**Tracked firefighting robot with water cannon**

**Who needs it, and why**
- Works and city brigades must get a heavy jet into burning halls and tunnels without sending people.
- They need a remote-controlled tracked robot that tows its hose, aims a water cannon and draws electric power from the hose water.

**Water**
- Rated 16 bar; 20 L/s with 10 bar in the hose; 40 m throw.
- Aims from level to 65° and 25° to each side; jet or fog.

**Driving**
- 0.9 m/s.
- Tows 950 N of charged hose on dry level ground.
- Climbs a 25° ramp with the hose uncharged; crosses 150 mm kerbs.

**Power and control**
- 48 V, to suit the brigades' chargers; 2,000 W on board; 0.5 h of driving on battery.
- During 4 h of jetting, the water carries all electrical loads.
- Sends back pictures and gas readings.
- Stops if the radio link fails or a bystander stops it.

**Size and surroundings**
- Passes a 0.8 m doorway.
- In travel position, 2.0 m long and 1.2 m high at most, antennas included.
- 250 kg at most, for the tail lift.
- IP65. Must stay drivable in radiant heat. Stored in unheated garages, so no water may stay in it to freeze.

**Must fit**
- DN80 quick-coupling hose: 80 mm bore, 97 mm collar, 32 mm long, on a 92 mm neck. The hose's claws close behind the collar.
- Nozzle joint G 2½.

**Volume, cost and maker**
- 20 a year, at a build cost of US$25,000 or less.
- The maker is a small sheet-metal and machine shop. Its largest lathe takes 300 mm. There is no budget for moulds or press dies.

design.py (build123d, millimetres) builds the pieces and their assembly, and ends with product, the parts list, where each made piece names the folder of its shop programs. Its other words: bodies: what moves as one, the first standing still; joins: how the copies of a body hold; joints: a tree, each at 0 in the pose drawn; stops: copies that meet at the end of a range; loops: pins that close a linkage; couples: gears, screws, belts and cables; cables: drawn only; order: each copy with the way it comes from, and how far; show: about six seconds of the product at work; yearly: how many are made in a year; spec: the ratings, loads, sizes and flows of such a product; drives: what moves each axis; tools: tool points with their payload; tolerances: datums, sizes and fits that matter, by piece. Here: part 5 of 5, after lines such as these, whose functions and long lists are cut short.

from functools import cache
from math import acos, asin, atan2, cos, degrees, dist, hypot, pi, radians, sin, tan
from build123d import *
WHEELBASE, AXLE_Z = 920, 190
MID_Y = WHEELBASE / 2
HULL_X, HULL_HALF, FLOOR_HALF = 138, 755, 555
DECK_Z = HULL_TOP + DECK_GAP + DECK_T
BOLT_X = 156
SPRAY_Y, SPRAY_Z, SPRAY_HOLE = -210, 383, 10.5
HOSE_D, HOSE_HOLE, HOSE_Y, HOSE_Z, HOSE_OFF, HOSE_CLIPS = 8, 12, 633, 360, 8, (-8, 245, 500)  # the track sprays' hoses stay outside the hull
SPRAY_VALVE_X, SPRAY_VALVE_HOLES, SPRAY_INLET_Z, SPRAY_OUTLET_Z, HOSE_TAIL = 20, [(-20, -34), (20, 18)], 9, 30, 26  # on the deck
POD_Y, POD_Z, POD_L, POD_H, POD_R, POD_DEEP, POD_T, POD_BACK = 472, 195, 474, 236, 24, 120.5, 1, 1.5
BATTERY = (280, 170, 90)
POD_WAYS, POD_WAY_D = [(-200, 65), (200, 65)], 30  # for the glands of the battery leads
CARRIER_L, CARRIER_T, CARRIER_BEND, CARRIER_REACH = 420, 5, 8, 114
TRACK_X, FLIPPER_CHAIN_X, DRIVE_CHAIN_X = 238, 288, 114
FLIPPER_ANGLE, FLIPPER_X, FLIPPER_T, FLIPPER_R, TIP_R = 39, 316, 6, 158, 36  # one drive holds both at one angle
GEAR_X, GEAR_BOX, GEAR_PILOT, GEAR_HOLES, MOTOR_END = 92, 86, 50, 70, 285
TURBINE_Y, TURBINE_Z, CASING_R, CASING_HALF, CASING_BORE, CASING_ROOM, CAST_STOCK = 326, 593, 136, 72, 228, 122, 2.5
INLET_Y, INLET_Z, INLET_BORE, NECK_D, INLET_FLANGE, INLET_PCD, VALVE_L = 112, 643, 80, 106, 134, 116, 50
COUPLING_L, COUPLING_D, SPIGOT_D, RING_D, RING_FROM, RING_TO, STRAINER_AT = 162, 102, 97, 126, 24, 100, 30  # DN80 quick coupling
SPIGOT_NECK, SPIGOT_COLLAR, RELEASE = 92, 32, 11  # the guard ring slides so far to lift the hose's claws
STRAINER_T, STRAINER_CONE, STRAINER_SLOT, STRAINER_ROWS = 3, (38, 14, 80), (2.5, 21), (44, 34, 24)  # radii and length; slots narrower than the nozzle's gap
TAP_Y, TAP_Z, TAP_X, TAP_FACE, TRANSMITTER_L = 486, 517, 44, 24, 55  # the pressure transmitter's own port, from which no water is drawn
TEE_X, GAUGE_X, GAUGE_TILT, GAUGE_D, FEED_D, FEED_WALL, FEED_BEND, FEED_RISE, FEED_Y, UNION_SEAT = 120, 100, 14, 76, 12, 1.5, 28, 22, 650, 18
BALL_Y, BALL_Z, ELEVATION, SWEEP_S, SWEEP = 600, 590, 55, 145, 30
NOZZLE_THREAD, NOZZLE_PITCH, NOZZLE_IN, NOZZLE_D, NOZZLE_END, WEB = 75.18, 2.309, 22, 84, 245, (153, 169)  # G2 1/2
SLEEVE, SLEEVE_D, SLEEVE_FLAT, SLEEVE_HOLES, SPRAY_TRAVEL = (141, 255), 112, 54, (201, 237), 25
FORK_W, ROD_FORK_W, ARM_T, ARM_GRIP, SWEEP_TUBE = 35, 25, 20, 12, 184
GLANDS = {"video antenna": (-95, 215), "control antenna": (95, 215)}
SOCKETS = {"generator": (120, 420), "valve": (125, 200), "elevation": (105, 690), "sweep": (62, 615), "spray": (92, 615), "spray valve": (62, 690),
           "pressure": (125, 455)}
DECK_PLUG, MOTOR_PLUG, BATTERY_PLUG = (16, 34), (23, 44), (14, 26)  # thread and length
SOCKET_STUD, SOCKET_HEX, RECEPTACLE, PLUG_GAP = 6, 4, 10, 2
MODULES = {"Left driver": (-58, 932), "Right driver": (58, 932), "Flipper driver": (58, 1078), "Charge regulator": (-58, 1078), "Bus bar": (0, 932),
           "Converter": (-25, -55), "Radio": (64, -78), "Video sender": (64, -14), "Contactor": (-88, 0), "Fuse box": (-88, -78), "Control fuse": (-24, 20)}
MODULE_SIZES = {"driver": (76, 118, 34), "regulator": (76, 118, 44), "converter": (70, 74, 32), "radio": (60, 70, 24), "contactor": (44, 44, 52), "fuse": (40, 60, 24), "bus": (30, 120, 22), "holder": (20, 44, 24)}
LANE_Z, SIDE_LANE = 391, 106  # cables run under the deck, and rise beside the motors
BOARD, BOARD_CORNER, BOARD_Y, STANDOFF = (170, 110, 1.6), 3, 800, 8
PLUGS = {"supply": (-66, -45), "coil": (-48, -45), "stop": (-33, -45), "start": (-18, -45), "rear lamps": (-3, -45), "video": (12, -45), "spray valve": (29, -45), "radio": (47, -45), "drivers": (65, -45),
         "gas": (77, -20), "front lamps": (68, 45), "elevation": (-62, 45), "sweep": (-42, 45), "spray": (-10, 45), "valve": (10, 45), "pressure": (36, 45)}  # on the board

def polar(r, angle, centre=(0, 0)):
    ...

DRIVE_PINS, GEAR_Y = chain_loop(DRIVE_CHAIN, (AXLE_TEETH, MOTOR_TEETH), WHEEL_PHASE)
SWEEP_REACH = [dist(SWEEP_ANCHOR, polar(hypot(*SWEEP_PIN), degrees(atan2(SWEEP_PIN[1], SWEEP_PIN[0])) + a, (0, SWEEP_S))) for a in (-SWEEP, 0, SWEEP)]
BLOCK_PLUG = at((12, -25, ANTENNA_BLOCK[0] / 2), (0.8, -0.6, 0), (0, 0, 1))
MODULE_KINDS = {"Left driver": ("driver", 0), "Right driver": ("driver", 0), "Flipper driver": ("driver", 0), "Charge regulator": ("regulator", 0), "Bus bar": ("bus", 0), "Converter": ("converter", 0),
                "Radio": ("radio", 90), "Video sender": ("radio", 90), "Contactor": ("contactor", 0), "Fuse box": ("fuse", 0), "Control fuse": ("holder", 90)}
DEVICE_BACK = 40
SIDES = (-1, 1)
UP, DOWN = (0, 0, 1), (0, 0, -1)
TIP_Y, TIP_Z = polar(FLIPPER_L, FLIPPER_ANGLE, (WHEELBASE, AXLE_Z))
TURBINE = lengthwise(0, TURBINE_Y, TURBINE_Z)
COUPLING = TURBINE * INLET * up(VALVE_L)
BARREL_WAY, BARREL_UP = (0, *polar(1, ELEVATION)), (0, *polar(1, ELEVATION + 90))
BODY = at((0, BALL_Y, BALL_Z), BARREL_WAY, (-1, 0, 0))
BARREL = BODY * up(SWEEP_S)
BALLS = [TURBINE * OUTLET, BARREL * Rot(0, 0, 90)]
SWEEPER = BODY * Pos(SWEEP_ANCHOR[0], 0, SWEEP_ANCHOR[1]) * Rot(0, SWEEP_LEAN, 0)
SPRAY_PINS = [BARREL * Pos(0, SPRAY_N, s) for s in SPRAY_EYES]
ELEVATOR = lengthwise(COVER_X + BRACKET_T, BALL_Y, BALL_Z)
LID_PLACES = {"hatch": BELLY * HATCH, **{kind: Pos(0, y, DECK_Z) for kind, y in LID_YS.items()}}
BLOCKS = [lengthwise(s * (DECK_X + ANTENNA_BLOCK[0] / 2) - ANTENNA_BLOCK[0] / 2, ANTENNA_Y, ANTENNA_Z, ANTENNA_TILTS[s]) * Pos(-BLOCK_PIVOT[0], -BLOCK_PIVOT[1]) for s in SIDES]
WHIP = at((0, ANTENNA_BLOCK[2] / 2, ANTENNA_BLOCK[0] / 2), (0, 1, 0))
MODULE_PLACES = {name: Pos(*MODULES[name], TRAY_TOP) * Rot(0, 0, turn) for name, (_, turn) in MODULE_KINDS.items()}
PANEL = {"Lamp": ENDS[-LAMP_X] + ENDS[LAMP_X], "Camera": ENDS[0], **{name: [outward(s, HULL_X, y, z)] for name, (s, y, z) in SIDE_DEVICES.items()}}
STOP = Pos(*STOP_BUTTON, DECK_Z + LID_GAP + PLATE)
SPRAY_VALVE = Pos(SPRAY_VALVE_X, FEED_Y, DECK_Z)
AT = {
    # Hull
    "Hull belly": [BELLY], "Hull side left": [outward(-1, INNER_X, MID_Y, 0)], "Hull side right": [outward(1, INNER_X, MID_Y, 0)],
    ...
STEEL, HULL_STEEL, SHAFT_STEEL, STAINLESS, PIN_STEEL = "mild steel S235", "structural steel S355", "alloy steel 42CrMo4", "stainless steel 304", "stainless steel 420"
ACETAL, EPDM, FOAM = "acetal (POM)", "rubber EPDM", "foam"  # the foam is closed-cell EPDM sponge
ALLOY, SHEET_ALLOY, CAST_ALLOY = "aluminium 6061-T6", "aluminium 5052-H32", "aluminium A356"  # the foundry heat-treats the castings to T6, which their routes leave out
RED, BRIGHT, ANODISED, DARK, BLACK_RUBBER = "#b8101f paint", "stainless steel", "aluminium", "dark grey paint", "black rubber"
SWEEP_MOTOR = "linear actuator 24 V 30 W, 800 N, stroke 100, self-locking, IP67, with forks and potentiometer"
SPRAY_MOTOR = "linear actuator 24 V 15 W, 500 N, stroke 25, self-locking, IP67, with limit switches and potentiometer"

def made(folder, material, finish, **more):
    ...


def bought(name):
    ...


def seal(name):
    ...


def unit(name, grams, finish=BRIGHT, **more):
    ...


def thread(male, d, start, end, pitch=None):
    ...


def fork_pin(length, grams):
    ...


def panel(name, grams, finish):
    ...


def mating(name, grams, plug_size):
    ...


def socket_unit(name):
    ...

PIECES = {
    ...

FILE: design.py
    "Sweep anchor": made("sweep_anchor", ALLOY, ANODISED),
    "Sweep arm": made("sweep_arm", ALLOY, ANODISED),
    "Arm screw": bought("ISO7380 M6x20"),
    "Sweep actuator": unit(SWEEP_MOTOR, 800, DARK),
    "Sweep actuator rod": unit(SWEEP_MOTOR, 150),
    "Sweep pin": fork_pin(FORK_W, 21),
    "Sweep pin nut": bought("ISO7040 M6"),
    "Actuator saddle": made("actuator_saddle", ALLOY, RED),
    "Saddle screw": bought("ISO4762 M6x60"),
    "Sleeve arm": made("sleeve_arm", ALLOY, RED),
    "Sleeve arm screw": bought("ISO4762 M5x16"),
    "Spray actuator": unit(SPRAY_MOTOR, 1000, DARK),
    "Spray actuator rod": unit(SPRAY_MOTOR, 170),
    "Saddle bolt": fork_pin(FORK_W, 21),
    "Rod bolt": fork_pin(ROD_FORK_W, 17),
    "Fork nut": bought("ISO7040 M6"),
    "Sensor pot": made("sensor_pot", ALLOY, RED),
    "Pot O-ring": seal("ORING 120x2.5"),
    "Pot screw": bought("ISO4762 M4x12"),
    "Pot lid": made("pot_lid", ALLOY, RED),
    "Pot lid O-ring": seal("ORING 96x2.5"),
    "Lid screw": bought("ISO10642 M4x20"),
    "Gas sensor": unit("flameproof gas sensor head 24 V, RS-485, M20x1.5", 150, threads=[thread(True, 20, (0, 0, 0), (0, 0, -10))]),
    "Deck gland": bought("GLAND M16"),
    "Deck socket": socket_unit("keyed panel socket, 5 poles, 6 A, IP67, M16x1.5"),
    "Deck plug": mating("keyed cable plug, 5 poles, 6 A, IP67", 25, DECK_PLUG),
    "Generator socket": socket_unit("keyed panel socket, 3 poles, 20 A, IP67, M16x1.5"),
    "Generator plug": mating("keyed cable plug, 3 poles, 20 A, IP67", 25, DECK_PLUG),
    "Antenna block": made("antenna_block", ALLOY, ANODISED),
    "Antenna bolt": bought("ISO4762 M8x20"),
    "Antenna plug": unit("coaxial bulkhead plug with boot, M16x1.5", 50, "black plastic", threads=[thread(True, 16, (0, 0, 0), (0, 0, -8))]),
    "Video antenna": unit("whip antenna on spring base, M16x1.5", 140, DARK, threads=[thread(True, 16, (0, 0, 0), (0, 0, -8))]),
    "Control antenna": unit("whip antenna on raised spring base, M16x1.5", 160, DARK, threads=[thread(True, 16, (0, 0, 0), (0, 0, -8))]),
    "Lamp": panel("LED lamp 24 V 3 W, IP67, M22", 60, "chrome"),
    "Camera": panel("camera 24 V 2 W, IP67, M22", 90, DARK),
    "Battery meter": panel("battery meter 48 V, IP65, M22", 50, DARK),
    "Start button": panel("push button 24 V 3 A, IP67, M22", 40, "chrome"),
    "Isolator": panel("battery isolator switch 60 V 100 A, IP67, M22", 130, "black plastic"),
    "Breather": panel("breather vent with membrane, IP67, M22", 40, "chrome"),
    "Charging socket": panel("charging socket 60 V 15 A with cap, IP67, M22", 70, "chrome"),
    "Stop button": panel("emergency stop button 24 V 6 A, IP65, M22", 70, "red plastic"),
    "Panel nut": unit("lock nut M22x1", 8, threads=[thread(False, 22, (0, 0, 0), (0, 0, 4), 1)]),
    "Stop button nut": unit("lock nut M22x1", 8, threads=[thread(False, 22, (0, 0, 0), (0, 0, 4), 1)]),
    "Spray nozzle": unit("elbow spray nozzle with hose end, on a solid stud M10x1", 190, material=STAINLESS, threads=[thread(True, 10, (0, 0, 0), (0, 0, -12), 1)]),
    "Spray nozzle nut": unit("lock nut M10x1", 4, threads=[thread(False, 10, (0, 0, 0), (0, 0, 4), 1)]),
    "Hose grommet": unit("grommet 8x12, for a wall of 9.6", 1, BLACK_RUBBER, material=EPDM),
    "Hose clip": unit("hose clip 8 on a bonded base", 7, RED, material=STAINLESS),
    "Front tray": made("front_tray", SHEET_ALLOY, "aluminium"),
    "Rear tray": made("rear_tray", SHEET_ALLOY, "aluminium"),
    "Tray screw": bought("ISO4762 M5x10"),
    "Left driver": unit("brushless motor driver 48 V 40 A with brake output, RS-485", 380, "black paint"),
    "Right driver": unit("brushless motor driver 48 V 40 A with brake output, RS-485", 380, "black paint"),
    "Flipper driver": unit("brushless motor driver 48 V 15 A with encoder input, RS-485", 340, "black paint"),
    "Charge regulator": unit("rectifier and buck-boost charge regulator 48 V 20 A with power tracking, input 20 to 150 V, with over-voltage brake", 600, "aluminium"),
    "Converter": unit("DC converter 48 V to 24 V 10 A", 280, "aluminium"),
    "Radio": unit("two-way radio modem (transceiver) 24 V 5 W with watchdog, RS-485", 110, "aluminium"),
    "Video sender": unit("video sender 24 V 6 W, two inputs", 110, "aluminium"),
    "Contactor": unit("contactor 48 V 100 A with precharge, coil 24 V", 200, "black plastic"),
    "Fuse box": unit("fuse box 58 V with one input and two ways: fuses of 80 A and 25 A", 90, "black plastic"),
    "Control fuse": unit("fuse holder 58 V with a fuse of 7.5 A", 25, "black plastic"),
    "Bus bar": unit("two-pole distribution block 100 A with fused ways of 40 A, 40 A and 15 A", 180, "black plastic"),
    "Spray valve": unit("solenoid valve 24 V 5 W, 16 bar, IP67", 350, RED),
    "Spray valve screw": bought("ISO4762 M4x8"),
    "Module screw": bought("ISO4762 M4x8"),
    "Module nut": bought("CLINCH M4"),
    "Standoff": bought("STANDOFF M3x8"),
    "Controller board": made("controller_board", "FR4", "green plastic"),
    "Board screw": bought("ISO4762 M3x6"),
}


def way_of(place):
    return tuple(round(v, 6) for v in place.z_axis.direction)


def side_of(place):
    return 1 if (place.position.X if abs(place.position.X) > 0.01 else way_of(place)[0]) > 0 else -1


def copies(*names, side=None, front=None):
    """The copies of these pieces: all, or those of one side, or of the front or the rear half."""
    return [f"{name}-{k}" for name in names for k, p in enumerate(AT[name], 1) if side in (None, side_of(p)) and front in (None, p.position.Y > MID_Y)]


def place_of(copy):
    name, _, number = copy.rpartition("-")
    return AT[name][int(number) - 1]


def spot(frame, x=0, y=0, z=0):
    return tuple(round(v, 3) for v in (frame * Pos(x, y, z)).position)


NAMES = {-1: "left", 1: "right"}
CORNERS = [dict(side=s, front=f) for f in (False, True) for s in SIDES]
X = (1, 0, 0)

# Chains, shoes and rivets run round their wheels; they are listed on the body that carries the wheels
BODIES = {"hull": ["Hull belly-1"]}
for s, name in NAMES.items():
    BODIES[f"{name} axle"] = copies("Rear axle", "Rear wheel", "Sprocket ring", "Ring screw", "Short key", "Long key", "Axle sprocket", "Sprocket cap", "Sprocket bolt", "Hub cap", "Hub bolt",
                                    "Wheel hub", "Wheel screw", "Wheel dowel", "Axle bearing inner", "Axle inner spacer", side=s, front=False)
    BODIES[f"{name} motor shaft"] = copies("Track gearmotor output", "Motor sprocket", "End washer", "End screw", side=s)
    BODIES[f"{name} front wheel"] = copies("Front wheel", "Sprocket ring", "Ring screw", "Wheel bearing outer", "Wheel outer spacer", "Flipper sprocket", "Flipper sprocket screw", side=s, front=True)
    BODIES[f"{name} tip wheel"] = copies("Tip sprocket", side=s)
BODIES |= {
    "flippers": copies("Flipper shaft", "Flipper gearmotor output", "Shaft circlip", "Flipper key", "Long key", "Flipper bearing inner", "Wheel bearing inner", "Wheel inner spacer", "Flipper hub",
                       "Flipper plate", "Flipper screw", "Flipper dowel", "Hub cap", "Hub bolt", "Flipper guide", "Guide spacer", "Spacer screw", "Tip axle", "Tip shim", "Tip circlip", "Tip washer",
                       "Tip bolt", "Flipper chain", front=True),
    "runner": copies("Turbine shaft", "Runner hub", "Runner disc", "Runner vane", "Runner key", "Runner circlip", "Generator key", "Generator rotor", "Turbine bearing inner", "Turbine seal head", "Slinger",
                     "Hand wheel", "Hand wheel screw"),
    "valve disc": ["Inlet valve disc-1"],
    "release ring": ["Guard ring-1"],
    "elevation body": ["Elevation body-1", "Socket O-ring-1", "Pivot bush-1", "Pivot bush-2", "Ball-2", "Ball O-ring-2", "Ball lock screw-3", "Ball lock screw-4", "Pivot pin-3", "Pivot pin-4", "Arm screw-1",
                       "Arm screw-2", *copies("Sweep anchor", "Elevation lever", "Lever screw", "Elevation gearmotor output")],
    "barrel": ["Barrel-1", "Socket O-ring-2", "Pivot bush-3", "Pivot bush-4", "Arm screw-3", "Arm screw-4", "Fork nut-1",
               *copies("Nozzle gasket", "Nozzle body", "Baffle", "Baffle screw", "Sleeve O-ring", "Sleeve strip", "Sweep arm", "Actuator saddle", "Saddle screw", "Spray actuator", "Saddle bolt")],
    "sleeve": ["Fork nut-2", *copies("Spray sleeve", "Sleeve arm", "Sleeve arm screw", "Spray actuator rod", "Rod bolt")],
    "sweep actuator": ["Sweep actuator-1", "Sweep pin-1", "Sweep pin nut-1"],
    "sweep rod": ["Sweep actuator rod-1", "Sweep pin-2", "Sweep pin nut-2"],
}


def pairs(first, second, how, **where):
    """Joins each copy of the first piece to the copy of the second that has its turn."""
    a, b = copies(first, **where), copies(second, **where)
    return [[copy, b[k * len(b) // len(a)], how] for k, copy in enumerate(a)]


HULL_SIDES = {-1: "Hull side left-1", 1: "Hull side right-1"}
# Screws that shake or turn are set with medium thread-locker, and threads that open into the hull or the waterway with sealant; neither is listed as a join
JOINS = [
    # MIG seams of the hull and the stands; the hull's four top corners are filled and ground flush under the gasket
    *[[copy, HULL_SIDES[s], "weld"] for s in SIDES for copy in copies("Hull belly", "Cross bar") + copies("Axle doubler", "Wall doubler", "Tray bracket", side=s)],
    *pairs("Axle doubler", "Hull belly", "weld"), *pairs("Skid beam", "Hull belly", "weld"), *pairs("Track jack post", "Wall doubler", "weld"),
    ["Torque post-1", "Cross bar-1", "weld"], *pairs("Jack bar", "Clamp ring", "weld"),
    ["Rear stand-1", "Stand foot-1", "weld"], ["Gusset-1", "Stand foot-1", "weld"], ["Gusset-1", "Rear stand-1", "weld"], ["Front stand-1", "Stand foot-2", "weld"],
    # TIG seams of the pods and the runner
    *pairs("Pod half", "Pod back", "weld"), *pairs("Pod post", "Pod back", "weld"), ["Pod half-1", "Pod half-2", "weld"], ["Pod half-3", "Pod half-4", "weld"],
    ["Runner disc-1", "Runner hub-1", "weld"], *pairs("Runner vane", "Runner disc", "weld"),
    *[[copy, HULL_SIDES[s], "press"] for s in SIDES for copy in copies("Clinch nut", side=s)], *pairs("Lip nut", "Hull belly", "press"), *pairs("Hatch nut", "Hull belly", "press"),
    *pairs("Bracket nut", "Tray bracket", "press"), *[[copy, copies("Pod half", side=s)[0], "press"] for s in SIDES for copy in copies("Guide nut", side=s)],
    *pairs("Standoff", "Front tray", "press"), *pairs("Skid nut", "Skid carrier", "press"),
    *[[copy, tray_copy, "press"] for front, tray_copy in ((True, "Front tray-1"), (False, "Rear tray-1")) for copy in copies("Module nut", front=front)],
    *pairs("Shoe rivet", "Track chain", "stake"), *pairs("Strip rivet", "Pod cover", "stake"),
    *pairs("Track pad", "Track shoe", "glue"), ["Name plate-1", "Hatch cover-1", "glue"], *[[copy, HULL_SIDES[s], "glue"] for s in SIDES for copy in copies("Hose clip", side=s)],
    *pairs("Wheel dowel", "Wheel hub", "press"), *pairs("Wheel dowel", "Rear wheel", "press"), *pairs("Flipper dowel", "Flipper hub", "press"), *pairs("Flipper dowel", "Flipper plate", "press"),
    *pairs("Axle seal", "Bearing housing", "press", front=False), *pairs("Axle seal", "Flipper housing", "press", front=True), *pairs("Axle bearing inner", "Rear axle", "press"),
    *pairs("Flipper bearing inner", "Flipper shaft", "press"), *pairs("Wheel bearing inner", "Flipper shaft", "press"), *pairs("Wheel bearing outer", "Front wheel", "press"),
    *pairs("Turbine bearing inner", "Turbine shaft", "press"),
    *pairs("Turbine seal", "Casing cover", "press"), *pairs("Turbine seal head", "Turbine shaft", "press"), *pairs("Slinger", "Turbine shaft", "press"),  # each grips by its rubber
    ["Wave washer-1", "Generator flange-1", "press"], ["Cap seal-1", "Bearing cap-1", "press"], ["Cap seal-2", "Generator flange-1", "press"],
    *[[f"Pivot bush-{k}", "Elevation body-1" if k < 3 else "Barrel-1", "press"] for k in (1, 2, 3, 4)],
    ["Feed tube-1", "Gauge tee-1", "crimp"], ["Feed tube-1", "Deck union-1", "crimp"],  # a nut draws a ferrule onto the tube
]

JOINTS = [
    *[{"name": f"{name} track", "type": "hinge", "on": "hull", "moves": f"{name} axle", "at": (s * TRACK_X, 0, AXLE_Z), "axis": X} for s, name in NAMES.items()],
    *[{"name": f"{name} motor", "type": "hinge", "on": "hull", "moves": f"{name} motor shaft", "at": (s * GEAR_X, GEAR_Y, AXLE_Z), "axis": X} for s, name in NAMES.items()],
    {"name": "flippers", "type": "hinge", "on": "hull", "moves": "flippers", "at": (0, WHEELBASE, AXLE_Z), "axis": X, "range": [-30 - FLIPPER_ANGLE, 60 - FLIPPER_ANGLE]},
    *[{"name": f"{name} idler", "type": "hinge", "on": "flippers", "moves": f"{name} front wheel", "at": (s * TRACK_X, WHEELBASE, AXLE_Z), "axis": X} for s, name in NAMES.items()],
    *[{"name": f"{name} tip", "type": "hinge", "on": "flippers", "moves": f"{name} tip wheel", "at": (s * FLIPPER_CHAIN_X, TIP_Y, TIP_Z), "axis": X} for s, name in NAMES.items()],
    {"name": "valve", "type": "hinge", "on": "hull", "moves": "valve disc", "at": spot(AT["Inlet valve disc"][0]), "axis": X, "range": [0, 90]},
    {"name": "hose release", "type": "turn-slide", "on": "hull", "moves": "release ring", "at": spot(COUPLING, z=RING_TO), "axis": way_of(COUPLING), "range": [0, RELEASE], "holds_by": "hand"},
    {"name": "turbine", "type": "hinge", "on": "hull", "moves": "runner", "at": spot(TURBINE), "axis": X, "holds_by": "load"},
    {"name": "elevation", "type": "hinge", "on": "hull", "moves": "elevation body", "at": spot(BODY), "axis": X, "range": [-ELEVATION, 75 - ELEVATION]},
    {"name": "sweep", "type": "hinge", "on": "elevation body", "moves": "barrel", "at": spot(BARREL), "axis": BARREL_UP, "range": [-SWEEP, SWEEP]},
    {"name": "spray", "type": "slide", "on": "barrel", "moves": "sleeve", "at": spot(BARREL, z=SLEEVE[0]), "axis": BARREL_WAY, "range": [0, SPRAY_TRAVEL]},
    {"name": "actuator swing", "type": "hinge", "on": "elevation body", "moves": "sweep actuator", "at": spot(SWEEPER), "axis": BARREL_UP, "range": [-32, 32]},
    {"name": "actuator stroke", "type": "slide", "on": "sweep actuator", "moves": "sweep rod", "at": spot(SWEEPER, z=100), "axis": way_of(SWEEPER), "range": [reach - SWEEP_REACH[1] for reach in SWEEP_REACH[::2]]},
]


def put(names, way, travel):
    return [{"put": names, "from": way, "travel": travel}]


def fit(names, travel=60):
    """Each copy comes along its own z axis, from below if travel is negative."""
    ways = {}
    for copy in names:
        ways.setdefault(tuple(v if travel > 0 else -v for v in way_of(place_of(copy))), []).append(copy)
    return [step for way, same in ways.items() for step in put(same, way, abs(travel))]


def stack(names, travel=60):
    return [step for copy in names for step in fit([copy], travel)]


def aside(name, steps, way, travel):
    return [{"group": name, "steps": steps}, *put([f"@{name}"], way, travel)]


def first(*names):
    return [{"put": list(names)}]


def keyed(names):
    return [step for copy in names for step in put([copy], tuple(place_of(copy).x_axis.direction), 20)]


def wound(names):  # a chain is laid round its wheels and closed by a connecting link
    return [{"put": [copy], "in_place": "wound"} for copy in names]


def bearing(name, k, **where):
    return fit([copies(f"{name} bearing {which}", **where)[k] for which in ("outer", "inner")], 100)

def wall(s):
    """A side of the hull takes its nuts under the press before it is welded to the belly."""
    steps = first(HULL_SIDES[s]) + fit(copies("Clinch nut", side=s), 12) + fit(copies("Axle doubler", side=s), -20) + put(copies("Tray bracket", side=s), (-s, 0, 0), 20) + fit(copies("Bracket nut", side=s), 12)
    steps += put(copies("Wall doubler", side=s), (s, 0, 0), 20) + fit(copies("Track jack post", side=s), 20)
    return aside(f"{NAMES[s]} wall", steps, (s, 0, 0), 60)


def axle_unit(corner):
    """A housing with its bearings, seal and shaft, built on the bench."""
    def own(*names):
        return copies(*names, **corner)

    s, steps, ring_steps = corner["side"], first(*own("Bearing housing", "Flipper housing")), []
    if corner["front"]:
        shaft = first(*own("Flipper shaft")) + fit(own("Flipper bearing outer", "Flipper bearing inner"), -220) + fit(own("Shaft circlip"), -200)
        steps += aside(f"{NAMES[s]} flipper shaft", shaft, (s, 0, 0), 240) + stack(own("Housing circlip", "Axle seal"), 140) + keyed(own("Long key"))
    else:
        steps += bearing("Axle", 0, **corner) + stack(own("Axle outer spacer", "Axle inner spacer"), 100) + bearing("Axle", 1, **corner)
        steps += stack(own("Housing circlip", "Axle seal"), 30) + fit(own("Rear axle"), 240) + keyed(own("Short key", "Long key"))
        ring_steps = aside(f"{NAMES[s]} clamp ring", first(*own("Clamp ring")) + fit(own("Jack bar"), 20), (-s, 0, 0), 40)
    steps += fit(own("Housing O-ring"), -160)
    return aside(f"{NAMES[s]} {'front' if corner['front'] else 'rear'} axle unit", steps, (s, 0, 0), 160) + ring_steps + fit(own("Housing washer"), 100) + fit(own("Housing screw"), 100)


def pod(s):
    def own(*names):
        return copies(*names, side=s)

    out, (upper, lower) = (s, 0, 0), own("Pod half")
    shell = first(upper) + fit(own("Guide nut"), 12) + fit([lower], -130) + fit(own("Pod back"), -20) + fit(own("Pod post"), 130)
    carrier = first(*own("Skid carrier")) + fit(own("Skid nut"), 12)
    cover = first(*own("Pod cover")) + fit(own("Pod strip"), 10) + fit(own("Strip rivet"), 20)
    return [*aside(f"{NAMES[s]} pod", shell, out, 140), *fit(own("Pod mount screw", "Pod gland"), 140), *aside(f"{NAMES[s]} skid carrier", carrier, out, 140), *fit(own("Battery"), 140),
            *fit(own("Battery screw"), 140), *fit(own("Battery plug"), 15), *put(own("Skid"), DOWN, 20), *fit(own("Skid screw"), 25), *fit(own("Skid washer"), 40), *fit(own("Skid bolt"), 60),
            *fit(own("Beam nut"), 40), *aside(f"{NAMES[s]} pod cover", cover, out, 30), *fit(own("Pod screw")),
            *fit(own("Chain guide"), 20), *fit(own("Guide screw"), 20)]


def wheels(s):
    out, rear, front = (s, 0, 0), dict(side=s, front=False), dict(side=s, front=True)
    back_wheel = first(*copies("Rear wheel", side=s)) + fit(copies("Wheel hub", side=s), -70) + fit(copies("Wheel screw", side=s), 30) + fit(copies("Wheel dowel", side=s), -30)
    back_wheel += fit(copies("Sprocket ring", **rear), -30) + fit(copies("Ring screw", **rear), 30)
    front_wheel = first(*copies("Front wheel", side=s)) + fit(copies("Sprocket ring", **front), -30) + fit(copies("Ring screw", **front), 30) + bearing("Wheel", 0, side=s)
    front_wheel += stack(copies("Wheel outer spacer", "Wheel inner spacer", side=s)) + bearing("Wheel", 1, side=s) + fit(copies("Flipper sprocket", side=s)) + fit(copies("Flipper sprocket screw", side=s))
    return aside(f"{NAMES[s]} rear wheel", back_wheel, out, 100) + aside(f"{NAMES[s]} front wheel", front_wheel, out, 110)


def flipper(s):
    def own(*names):
        return copies(*names, side=s, front=True)

    steps = first(*own("Flipper plate")) + fit(own("Flipper hub"), -40) + fit(own("Flipper screw")) + fit(own("Flipper dowel"), 30)
    steps += fit(own("Guide spacer"), -30) + fit(own("Flipper guide"), -30) + fit(own("Spacer screw"))
    steps += aside(f"{NAMES[s]} tip", first(*own("Tip axle")) + stack(own("Tip sprocket", "Tip shim", "Tip circlip"), -30), (-s, 0, 0), 30) + stack(own("Tip washer", "Tip bolt"))
    key_steps = [{"put": [copy], "path": [tuple(6 * place_of(copy).x_axis.direction), (s * 60, 0, 0)]} for copy in own("Flipper key")]
    return key_steps + aside(f"{NAMES[s]} flipper", steps, (s, 0, 0), 80) + wound(own("Flipper chain"))


def track_drive(s):
    steps = first(*copies("Drive cradle", side=s)) + fit(copies("Nut bar", side=s), 140) + fit(copies("Track gearmotor", "Track gearmotor output", side=s), -50)
    return aside(f"{NAMES[s]} track drive", steps + fit(copies("Gearmotor screw", side=s), 30) + stack(copies("Motor sprocket", "End washer", "End screw", side=s), 40), UP, 320)


def turbine_side(k, cap):
    """A cover takes its seal's seat, and a cap its lip seal, on the bench. The bearing is pressed onto the shaft once the cover is on; its cap slides over it."""
    s = SIDES[k - 1]
    cover = first(f"Casing cover-{k}") + fit([f"Turbine seal-{k}"], -30) + fit([f"Cover O-ring-{k}"], -30)
    steps = aside(f"cover {k}", cover, (s, 0, 0), 100) + fit(copies("Cover screw", side=s)) + fit([f"Slinger-{k}"], 100) + bearing("Turbine", 0, side=s)
    return steps + aside(f"cap {k}", first(cap) + fit([f"Cap seal-{k}"], -30) + fit(copies("Wave washer", side=s), -30), (s, 0, 0), 100) + fit(copies("Cap screw", side=s))


def ball_joint(k, cup, extra):
    """A ball goes into its seat and is locked; the socket goes over it and takes the pivots."""
    ball, way = first(f"Ball-{k}") + fit([f"Ball O-ring-{k}"], -20), way_of(BALLS[k - 1])
    pair = [2 * k - 1, 2 * k]
    socket_steps = first(cup) + fit([f"Pivot bush-{n}" for n in pair], 20) + fit([f"Socket O-ring-{k}"], -40) + extra
    return aside(f"ball {k}", ball, way, 60) + fit([f"Ball lock screw-{n}" for n in pair], 30) + aside(f"socket {k}", socket_steps, BARREL_WAY, 80) + fit([f"Pivot pin-{n}" for n in pair], 30)


LEFT, RIGHT, BACK = (-1, 0, 0), X, (0, -1, 0)
RUNNER_STEPS = first("Runner hub-1") + fit(["Runner disc-1"], -30) + [step for copy in copies("Runner vane") for step in put([copy], tuple(place_of(copy).x_axis.direction), 60)]
ROTOR_STEPS = first("Turbine shaft-1") + keyed(["Runner key-1"]) + aside("runner weldment", RUNNER_STEPS, LEFT, 180) + fit(["Runner circlip-1"], -140) + fit(copies("Turbine seal head"), 140)
NOZZLE_STEPS = [*stack(["Nozzle gasket-1", "Nozzle body-1"], 130), *[{"put": [copy], "in_place": "wound"} for copy in copies("Sleeve strip")], *stack(["Sleeve O-ring-1", "Spray sleeve-1", "Baffle-1", "Baffle screw-1"], 130)]
WATER_STEPS = [
    *first("Casing-1"), *aside("rotor", ROTOR_STEPS, LEFT, 240), *turbine_side(1, "Bearing cap-1"), *turbine_side(2, "Generator flange-1"), *stack(["Hand wheel-1", "Hand wheel screw-1"], 40),
    *keyed(["Generator key-1"]), *fit(copies("Generator", "Generator rotor"), 70), *fit(copies("Generator screw"), 100),
    *aside("rear stand", first("Stand foot-1") + put(["Rear stand-1"], UP, 20) + put(["Gusset-1"], UP, 20), BACK, 80), *aside("front stand", first("Stand foot-2") + put(["Front stand-1"], UP, 20), DOWN, 100),
    *fit(copies("Stand screw"), 50), *put(copies("Inlet valve", "Inlet valve disc"), BACK, 60),
    *aside("coupling", first("Inlet coupling-1") + stack(["Strainer-1", "Strainer circlip-1"], -40), BACK, 40), *fit(copies("Coupling screw"), 180),
    *fit(["Spigot gasket-1"], 60), *aside("spigot", first("Hose spigot-1") + fit(["Guard ring-1"], -70), BACK, 100),
    *ball_joint(1, "Elevation body-1", []), *ball_joint(2, "Barrel-1", NOZZLE_STEPS),
    *fit(["Elevation lever-1"], 40), *fit(copies("Lever screw")),
    *aside("elevation drive", first("Elevation bracket-1") + fit(copies("Elevation gearmotor", "Elevation gearmotor output"), 40) + fit(copies("Elevation motor screw"), 30), RIGHT, 100), *fit(copies("Bracket screw")),
    *put(copies("Sweep anchor", "Sweep arm"), LEFT, 40), *fit(copies("Arm screw")), *put(copies("Sweep actuator", "Sweep actuator rod"), LEFT, 80), *fit(copies("Sweep pin"), 50), *fit(copies("Sweep pin nut"), 15),
    *put(copies("Actuator saddle", "Sleeve arm"), BARREL_UP, 30), *fit(copies("Saddle screw", "Sleeve arm screw"), 90), *put(copies("Spray actuator", "Spray actuator rod"), BARREL_UP, 40),
    *fit(copies("Saddle bolt", "Rod bolt")), *fit(copies("Fork nut"), 20),
    *stack(["Drain valve-1", "Pressure transmitter-1", "Gauge tee-1", "Gauge-1"], 20), *put(["Feed tube-1"], (0, *polar(1, FEED_RISE)), 25),
]
WORM_STEPS = first("Flipper gearmotor-1", "Flipper gearmotor output-1") + fit(["Torque arm-1"], 20) + fit(copies("Worm box screw"), 30)
POT_STEPS = first("Sensor pot-1") + fit(["Pot O-ring-1"], -20) + fit(copies("Gas sensor"), 30) + aside("pot lid", first("Pot lid-1") + fit(["Pot lid O-ring-1"], -20), UP, 20) + fit(copies("Lid screw"), 30)


def lid_copies(name, kind):
    return [copy for copy in copies(name) if way_of(place_of(copy)) == way_of(LID_PLACES[kind]) and (kind == "hatch" or (place_of(copy).position.Y > MID_Y) == (kind == "front"))]


def bay(kind, lid_steps):
    """A tray slides in under the water unit and sinks through the deck; its lid follows."""
    name, front = kind.capitalize(), kind == "front"
    out = (0, 500 if front else -400, 0)
    steps = first(f"{name} tray-1") + fit(copies("Standoff", front=front), -15) + fit(copies("Module nut", front=front), 15) + fit(copies(*MODULES, front=front), 30) + fit(copies("Module screw", front=front), 70)
    steps += fit(copies("Controller board", front=front), 20) + fit(copies("Board screw", front=front), 20)
    return [{"group": f"{kind} tray", "steps": steps}, {"put": [f"@{kind} tray"], "path": [(0, 0, 115 if front else 160), out]}, *fit(copies("Tray screw", front=front), 110),
            *fit([f"{name} lid gasket-1"], 10), *fit(lid_copies("Hatch washer", kind), 10),
            {"group": f"{kind} lid", "steps": first(f"{name} lid-1") + lid_steps}, {"put": [f"@{kind} lid"], "path": [(0, 0, 15 if front else 45), out]}, *stack(lid_copies("Hatch screw", kind), 110)]


ORDER = [
    *first("Hull belly-1"), *fit(copies("Lip nut", "Hatch nut"), 12), *wall(-1), *wall(1), *fit(copies("Skid beam"), -20),
    *aside("cross member", first("Cross bar-1") + fit(["Torque post-1"], 20), UP, 280),
    *aside("flipper drive", WORM_STEPS, UP, 320), *[step for corner in CORNERS for step in axle_unit(corner)], *stack(["Torque washer-1", "Torque bolt-1"], 30),
    *fit(copies("Track jack nut"), 20), *[{"put": copies("Track jack bolt", side=s), "path": [(0, 115, 0), (s * 120, 0, 0)]} for s in SIDES],
    *[{"put": copies("Axle sprocket", side=s), "path": [(-s * 50, 0, 0), (0, 0, 300)]} for s in SIDES], *fit(copies("Sprocket cap"), 20), *fit(copies("Sprocket bolt"), 30),
    *[step for s in SIDES for step in pod(s)], *fit(copies("Gland nut"), 12),
    *track_drive(-1), *track_drive(1), *fit(copies("Motor plug"), 15), *fit(copies("Floor washer"), 20), *fit(copies("Cradle screw"), 30), *wound(copies("Drive chain")), *fit(copies("Jack nut"), 20), *fit(copies("Jack bolt"), 55),
    *fit(copies(*PANEL, "Spray nozzle"), 50), *fit(copies("Panel nut"), 40), *fit(copies("Spray nozzle nut"), 20), *fit(copies("Hose clip"), 20),
    *[step for s in SIDES for step in wheels(s)], *wound(copies("Track chain")), *fit(copies("Track shoe"), 20), *fit(copies("Shoe rivet"), 20), *fit(copies("Track pad"), 20),
    *[step for s in SIDES for step in flipper(s)], *fit(copies("Hub cap"), 20), *fit(copies("Hub bolt"), 40),
    *fit(["Deck gasket-1"], 20), *fit(copies("Deck washer", "Foot washer"), 10), *aside("deck", first("Deck-1") + fit(copies("Deck gland", "Deck socket", "Generator socket", "Deck union", "Spray valve"), 30), UP, 40),
    *fit(copies("Deck screw", "Spray valve screw", "Hose grommet"), 50),
    *aside("water unit", WATER_STEPS, UP, 160), *fit(copies("Foot bolt"), 50), *fit(copies("Foot nut"), 25), *fit(copies("Deck plug", "Generator plug"), 15),
    *fit(copies("Front rail", "Rear rail left", "Rear rail right"), 30), *fit(copies("Rail screw"), 40),
    *[step for s in SIDES for step in put(copies("Antenna block", side=s), (s, 0, 0), 40)], *fit(copies("Antenna bolt"), 30), *fit(copies("Antenna plug", "Video antenna", "Control antenna"), 20),
    *bay("front", []), *bay("rear", aside("sensor pot", POT_STEPS, UP, 20) + fit(copies("Pot screw"), 20) + stack(["Stop button-1", "Stop button nut-1"], 50)),
    *fit(["Hatch gasket-1"], 20), *fit(lid_copies("Hatch washer", "hatch"), 10), *stack(["Hatch cover-1", "Name plate-1"], 20), *fit(lid_copies("Hatch screw", "hatch"), 20),
]


def run(d, corners, body="hull"):
    """Points and directions along straight runs with bends of 3.3 diameters."""
    ps = [Vector(*p) for p in corners]
    ways = [(b - a).normalized() for a, b in zip(ps, ps[1:])]
    marks = [(ps[0], ways[0])]
    for p, a, b in zip(ps[1:], ways, ways[1:]):
        back = 3.3 * d * tan(radians(a.get_angle(b)) / 2)
        marks += [(p - a * back, a), (p + b * back, b)]
    marks.append((ps[-1], ways[-1]))
    return [[body, [round(v, 1) for v in p], [round(v, 3) for v in way]] for p, way in marks]


def cable(d, *corners, finish=BLACK_RUBBER):
    return {"d": d, "finish": finish, "through": run(d, corners)}


def terminal(name, end, x=0):
    """On a module's rear (-1) or front (1) terminal strip."""
    _, length, high = MODULE_SIZES[MODULE_KINDS[name][0]]
    return spot(MODULE_PLACES[name], x, end * (length / 2 - 8), high)


def plug(name):
    return spot(AT["Controller board"][0], *PLUGS[name], BOARD[2])


def lane(p, z=LANE_Z):
    return p[0], p[1], z


def hop(d, start, end, *between, finish=BLACK_RUBBER):
    """Up from one terminal, along under the deck, and down to another."""
    return cable(d, start, lane(start), *[lane(p) for p in between], lane(end), end, finish=finish)


def from_panel(d, copy, reach, end, *between, finish=BLACK_RUBBER):
    start, knee = (spot(place_of(copy), z=-DEVICE_BACK - z) for z in (0, reach))
    return cable(d, start, knee, *[lane(p) for p in between], lane(end), end, finish=finish)


def under_deck(point, end, *between):
    return [lane(p, LANE_Z - 14) for p in (point, *between, end)] + [end]


def through_gland(name, z, end, *between):
    return [(*GLANDS[name], z), *under_deck(GLANDS[name], end, *between)]


def to_socket(name, z):
    """Down from z into a plug on the deck."""
    return [(*SOCKETS[name], z), (*SOCKETS[name], DECK_Z + SOCKET_HEX + PLUG_GAP + DECK_PLUG[1])]


def from_socket(d, name, end, *between):
    return cable(d, (*SOCKETS[name], DECK_Z - SOCKET_STUD), *under_deck(SOCKETS[name], end, *between))


def from_motor(k, reach):
    return [spot(AT["Motor plug"][k], z=MOTOR_PLUG[1] + z) for z in (0, reach)]


def spray_hose(s):
    """From the valve, down through the deck's overhang, and back along the outside of the wall."""
    z, x = DECK_Z + SPRAY_OUTLET_Z, s * (HULL_X + HOSE_OFF)
    return cable(HOSE_D, (SPRAY_VALVE_X + s * HOSE_TAIL, HOSE_Y, z), (s * BOLT_X, HOSE_Y, z), (s * BOLT_X, HOSE_Y, HOSE_Z), (x, HOSE_Y - 80, HOSE_Z), (x, -20, HOSE_Z), (x, -110, SPRAY_Z), (x, SPRAY_Y + HOSE_TAIL, SPRAY_Z), finish=HOSE)


def from_battery(s, end):
    """Out of the pack's rear (-1) or front (1) plug and through its gland."""
    x, z, way = s * (HULL_X + POD_BACK + CARRIER_T + BATTERY[2] / 2), POD_Z + POD_WAYS[0][1], POD_Y + end * POD_WAYS[1][0]
    return [(x, POD_Y + end * (BATTERY[0] / 2 + PLUG_GAP + BATTERY_PLUG[1]), z), (x, way, z), (s * (SIDE_LANE if end < 0 else 90), way, z)]


def riser(d, corners, end, *between, finish=BLACK_RUBBER):
    """From below, up to the deck and along under it."""
    return cable(d, *corners, lane(corners[-1]), *[lane(p) for p in between], lane(end), end, finish=finish)


def trunk(x, way=1):
    """The run between the two trays, forward (1) or back (-1)."""
    return [(x, 120), (x, 690)][::way]


def antenna_lead(s, name, end, *between):
    boot = AT["Antenna plug"][s > 0]
    x, y, z = spot(boot, z=62)
    return cable(4, (x, y, z), spot(boot, z=90), *through_gland(name, z + 6, end, *between))


def mark(body, frame, point, way):
    return [body, spot(frame, *point), [round(a - b, 3) for a, b in zip(spot(frame, *way), spot(frame))]]


LIVE, HOSE = "red rubber", "#a01018 rubber"
# Rails: 51 V from the two packs in series, fused at 80 A, through isolator and contactor to the bus bar, which has a fused way for each driver.
# The regulator hangs on the packs' side of the isolator (fused at 25 A; the generator gives 16 A, the charging socket 15 A): with the isolator off, either can only charge.
# The converter branches between isolator and contactor (fused at 7.5 A).
# The regulator holds the runner at its best speed, and raises or lowers the generator's voltage to that of the packs.
# 24 V, 10 A from the converter to the controller board, which fuses each 24 V output and makes one 5 V rail for itself and one for the sensors.
# Track motors, with their Hall sensors and brakes, and the flipper motor, with its encoder: one hybrid cable each from their drivers, which hang on the bus bar and on RS-485.
# Elevation, sweep, spray and valve, with their position sensors: H-bridges and inputs of the board. Lamps, spray valve and contactor coil: its switches.
# The bridges limit at 3.2 A, 1.64 A, 0.78 A and 0.78 A, and the processor shuts one off when its sensor stands still. Pressure transmitter: the sensors' 5 V and an input of its own.
# The stop button lies in series with the coil, and shuts off the monitor's three bridges; its line, once open, also makes the valve's bridge drive shut, without the processor. The radio's watchdog opens the same line. Cameras: video sender. Radio and gas sensors: 24 V and RS-485 from the board.
# The radio works both ways: it brings the commands, and sends back gas readings, pressure, positions and the packs' voltage, which the drivers measure.
CABLES = [
    riser(7, from_battery(-1, -1), terminal("Fuse box", 1, -12), finish=LIVE),
    riser(7, from_battery(1, -1), terminal("Bus bar", -1, 8), (SIDE_LANE - 30, 690)),
    cable(7, *from_battery(-1, 1), (-50, POD_Y + POD_WAYS[1][0], 180), (50, POD_Y + POD_WAYS[1][0], 180), *from_battery(1, 1)[::-1]),
    *[cable(7, spot(PANEL["Isolator"][0], x, 0, -DEVICE_BACK), spot(PANEL["Isolator"][0], x, 0, -DEVICE_BACK - reach), lane((reach - 98, y)), lane(end), end, finish=LIVE)
      for x, reach, y, end in ((5, 38, -140, terminal("Fuse box", -1, -12)), (-5, 53, -100, terminal("Contactor", -1, -10)))],
    hop(7, terminal("Contactor", 1), terminal("Bus bar", -1, -8), *trunk(-60), finish=LIVE),
    hop(8, terminal("Bus bar", 1, -8), terminal("Left driver", -1)), hop(8, terminal("Bus bar", 1, 8), terminal("Right driver", -1)), hop(6, terminal("Bus bar", 1), terminal("Flipper driver", -1)),
    hop(5, terminal("Contactor", -1, 10), terminal("Control fuse", 1), finish=LIVE),
    hop(4, terminal("Control fuse", -1), terminal("Converter", -1, -20), finish=LIVE), hop(4, terminal("Converter", -1, 20), terminal("Bus bar", -1), *trunk(-42)),
    hop(5, terminal("Fuse box", -1, 12), terminal("Charge regulator", -1, -20), *trunk(-68), finish=LIVE), hop(5, terminal("Bus bar", -1, 3), terminal("Charge regulator", -1)),
    from_panel(6, "Charging socket-1", 30, terminal("Charge regulator", -1, 20), (50, -160), *trunk(38)), from_panel(4, "Battery meter-1", 45, terminal("Converter", -1, -8), (-50, -160)),
    hop(5, terminal("Converter", 1), plug("supply"), *trunk(-50)),
    *[riser(8, [*from_motor(k, 30), (s * SIDE_LANE, *from_motor(k, 30)[1][1:])], terminal(name, 1)) for k, (s, name) in enumerate(zip(SIDES, ("Left driver", "Right driver")))],
    riser(7, from_motor(2, 30), terminal("Flipper driver", 1)),
    hop(4, plug("drivers"), terminal("Right driver", -1, 24)), hop(4, terminal("Right driver", 1, -24), terminal("Left driver", 1, 24)), hop(4, terminal("Left driver", 1, -24), terminal("Flipper driver", -1, 24)),
    hop(4, terminal("Radio", 1), plug("radio"), *trunk(45)), hop(4, terminal("Video sender", 1, -16), plug("video"), *trunk(15)), hop(4, terminal("Contactor", 1, 12), plug("coil"), *trunk(-36)),
    riser(4, [spot(STOP, z=-DEVICE_BACK), spot(STOP, z=-DEVICE_BACK - 18), spot(STOP, -35, 14, -DEVICE_BACK - 18)], plug("stop"), *trunk(-30)), from_panel(4, "Start button-1", 60, plug("start"), (-38, -150), *trunk(-20)),
    *[from_panel(4, f"Lamp-{k}", 16, plug("rear lamps"), (x, -160), *trunk(x / 8)) if k % 2 else from_panel(4, f"Lamp-{k}", 30, plug("front lamps"), (x, 1060)) for k, x in ((1, -40), (2, -80), (3, 40), (4, 80))],
    from_panel(4, "Camera-1", 30, terminal("Video sender", -1, -16), (10, -150), (55, -40)), from_panel(4, "Camera-2", 30, terminal("Video sender", -1, 16), (0, 1060), *trunk(22, -1)),
    *[cable(4, spot(p, z=-20), spot(p, z=-50 - 10 * k), lane(spot(p, z=-50 - 10 * k)), *[lane(q) for q in trunk(52 + 5 * k)], lane(plug("gas")), plug("gas")) for k, p in enumerate(AT["Gas sensor"])],
    cable(4, spot(SPRAY_VALVE, -6, 40, 36), spot(SPRAY_VALVE, -6, 40, 56), *to_socket("spray valve", DECK_Z + 56)), from_socket(4, "spray valve", plug("spray valve")),
    antenna_lead(-1, "video antenna", terminal("Video sender", 1, 16)), antenna_lead(1, "control antenna", terminal("Radio", -1, -16), (108, -60)),
    *[cable(1.8, spot(b * BLOCK_PLUG, z=-8), spot(b * BLOCK_PLUG, z=-15), spot(b * WHIP, z=-8)) for b in BLOCKS],
    cable(7, (150, TURBINE_Y, TURBINE_Z - 70), (150, TURBINE_Y, 480), *to_socket("generator", 480)), from_socket(7, "generator", terminal("Charge regulator", 1), (0, 620), (0, 1020)),
    cable(6, spot(AT["Inlet valve"][0], 125, 0, VALVE_L / 2 - 36), *to_socket("valve", INLET_Z)), from_socket(6, "valve", plug("valve"), (36, 300)),
    cable(6, spot(ELEVATOR, 160, -28, 32), spot(ELEVATOR, 190, -28, 32), (121, 790, 470), *to_socket("elevation", 470)), from_socket(6, "elevation", plug("elevation")),
    cable(4, (TAP_X + TRANSMITTER_L, TAP_Y, TAP_Z), (SOCKETS["pressure"][0], TAP_Y, TAP_Z), *to_socket("pressure", TAP_Z)), from_socket(4, "pressure", plug("pressure"), (28, 560)),
    from_socket(5, "sweep", plug("sweep")), from_socket(5, "spray", plug("spray")),
    {"d": 5, "finish": "#5a2420 rubber", "through": [
        mark("sweep actuator", SWEEPER, (0, -72, 29), (0, -1, 0)), mark("sweep actuator", SWEEPER, (0, -105, 38), (0, -0.9, 0.4)), mark("elevation body", BODY, (92, -160, 160), (0, -0.4, -0.9)),
        mark("elevation body", BODY, (75, -130, 100), (-0.2, 0.8, -0.5)), mark("elevation body", BODY, (30, -66, 84), (-0.9, 0.4, 0)), mark("elevation body", BODY, (-35, -62, 70), (-0.8, 0, -0.6)),
        *run(5, to_socket("sweep", 490))]},
    {"d": 5, "finish": BLACK_RUBBER, "through": [
        mark("barrel", SPRAY_PINS[0], (-24, 20, 29), (-1, 0, 0)), mark("barrel", SPRAY_PINS[0], (-52, -10, 29), (0, -1, 0)), mark("elevation body", BODY, (-58, 58, 60), (0, -0.4, -0.9)),
        *run(5, [(69, 548, 590), (69, 548, 500), *to_socket("spray", 480)])]},
    # Hoses of the track sprays: braided PTFE with crimped ends, in fire sleeve
    cable(10, (HOSE_TAIL - TEE_X, FEED_Y, DECK_Z + SPRAY_INLET_Z), spot(SPRAY_VALVE, -HOSE_TAIL, 0, SPRAY_INLET_Z), finish=HOSE), spray_hose(-1), spray_hose(1),
]

product = {
    "name": "Water-powered tracked firefighting robot",
    "yearly": 20,
    "pieces": PIECES,
    "bodies": BODIES,
    "joins": JOINS,
    "joints": JOINTS,
    "loops": [{"between": ["sweep rod", "barrel"], "at": spot(SWEEPER, z=SWEEP_REACH[1]), "axis": BARREL_UP}],
    "stops": [{"joint": joint["name"], "at": end, "between": between} for joint, between in ((JOINTS[-3], ["Spray actuator rod-1", "Spray actuator-1"]), (JOINTS[-1], ["Sweep actuator rod-1", "Sweep actuator-1"]))
              for end in joint["range"]] + [{"joint": "hose release.slide", "at": end, "between": ["Guard ring-1", stop]} for end, stop in ((0, "Inlet coupling-1"), (RELEASE, "Hose spigot-1"))],
    "couples": [couple for k, name in enumerate(NAMES.values(), 1) for couple in (
        {"follows": f"{name} motor", "drive": f"{name} track", "between": [f"Motor sprocket-{k}", f"Axle sprocket-{k}"], "belt": f"Drive chain-{k}"},
        {"follows": f"{name} idler", "drive": f"{name} track", "between": [f"Sprocket ring-{k + 2}", f"Sprocket ring-{k}"], "belt": f"Track chain-{k}"},
        {"follows": f"{name} tip", "drive": f"{name} idler", "between": [f"Tip sprocket-{k}", f"Flipper sprocket-{k}"], "belt": f"Flipper chain-{k}"})],
    "drives": [
        # 2.39 N m at 3000 rpm x 25 x 2 x 0.85
        *[{"joint": f"{name} track", "by": [f"Track gearmotor-{k}", f"Track gearmotor output-{k}"], "rated": 100, "peak": 200, "speed": 360, "brake": True} for k, name in enumerate(NAMES.values(), 1)],
        # 0.955 N m at 3000 rpm x 1200 x 0.32; the worms lock themselves
        {"joint": "flippers", "by": ["Flipper gearmotor-1", "Flipper gearmotor output-1"], "rated": 365, "peak": 550, "speed": 15},
        # 0.153 N m at 2500 rpm x 1500 x 0.27; the peak is that of the bridge's 3.2 A
        {"joint": "elevation", "by": ["Elevation gearmotor-1", "Elevation gearmotor output-1"], "rated": 60, "peak": 85, "speed": 10},
        # 800 N on an arm of 70 mm at least; its bridge's 1.64 A give 1040 N. The peaks of spray and valve are those of their 0.78 A
        {"joint": "sweep", "by": ["Sweep actuator-1", "Sweep actuator rod-1"], "rated": 55, "peak": 70, "speed": 9},
        {"joint": "spray", "by": ["Spray actuator-1", "Spray actuator rod-1"], "rated": 500, "peak": 600, "speed": 5},
        {"joint": "valve", "by": ["Inlet valve-1", "Inlet valve disc-1"], "rated": 40, "peak": 50, "speed": 15},
    ],
    "tools": [{"on": "Spray sleeve-1", "at": spot(BARREL, z=SLEEVE[1]), "payload_kg": 1}],  # the water in the monitor
    # Each hub is screwed to its plate or wheel; their dowel holes are then drilled and reamed through both, and the two stay a pair
    "tolerances": {"together": [["Flipper plate", "Flipper hub"], ["Rear wheel", "Wheel hub"]]},
    "cables": CABLES,
    "order": ORDER,
    "show": [
        {"move": {"left track": -180, "right track": -180, "flippers": -38, "valve": 90}, "seconds": 1.5},
        {"move": {"left track": -240, "right track": -120, "flippers": 15, "elevation": -42}, "seconds": 1.2},
        {"move": {"valve": 0, "turbine": -360, "elevation": -42, "sweep": 28, "spray": SPRAY_TRAVEL}, "seconds": 1.2},
        {"move": {"turbine": -1080, "sweep": -28, "elevation": -20}, "seconds": 1.5},
        {"move": {"turbine": -1440, "sweep": 0, "elevation": 0, "spray": 0, "flippers": 0}, "seconds": 1.2},
    ],
    "spec": {
        "grams": 200000,
        "volts": 48, "watts": 2000, "ip": 65, "run_hours": 0.5,
        "flows": [{"of": "water", "bar": 16, "in": spot(COUPLING, z=COUPLING_L - 10), "out": spot(BARREL, y=NOZZLE_D / 2, z=SLEEVE[1] - 4), "open": {"valve": 0}, "shut": {"valve": 90}, "bore": STRAINER_SLOT[0]}],
        "loads": [{"in": "Casing-1", "bar": 16}, {"on": "Hose spigot-1", "newtons": 950, "way": BACK}, {"on": "Nozzle body-1", "newtons": 1500, "way": tuple(-v for v in BARREL_WAY)}],
    },
}
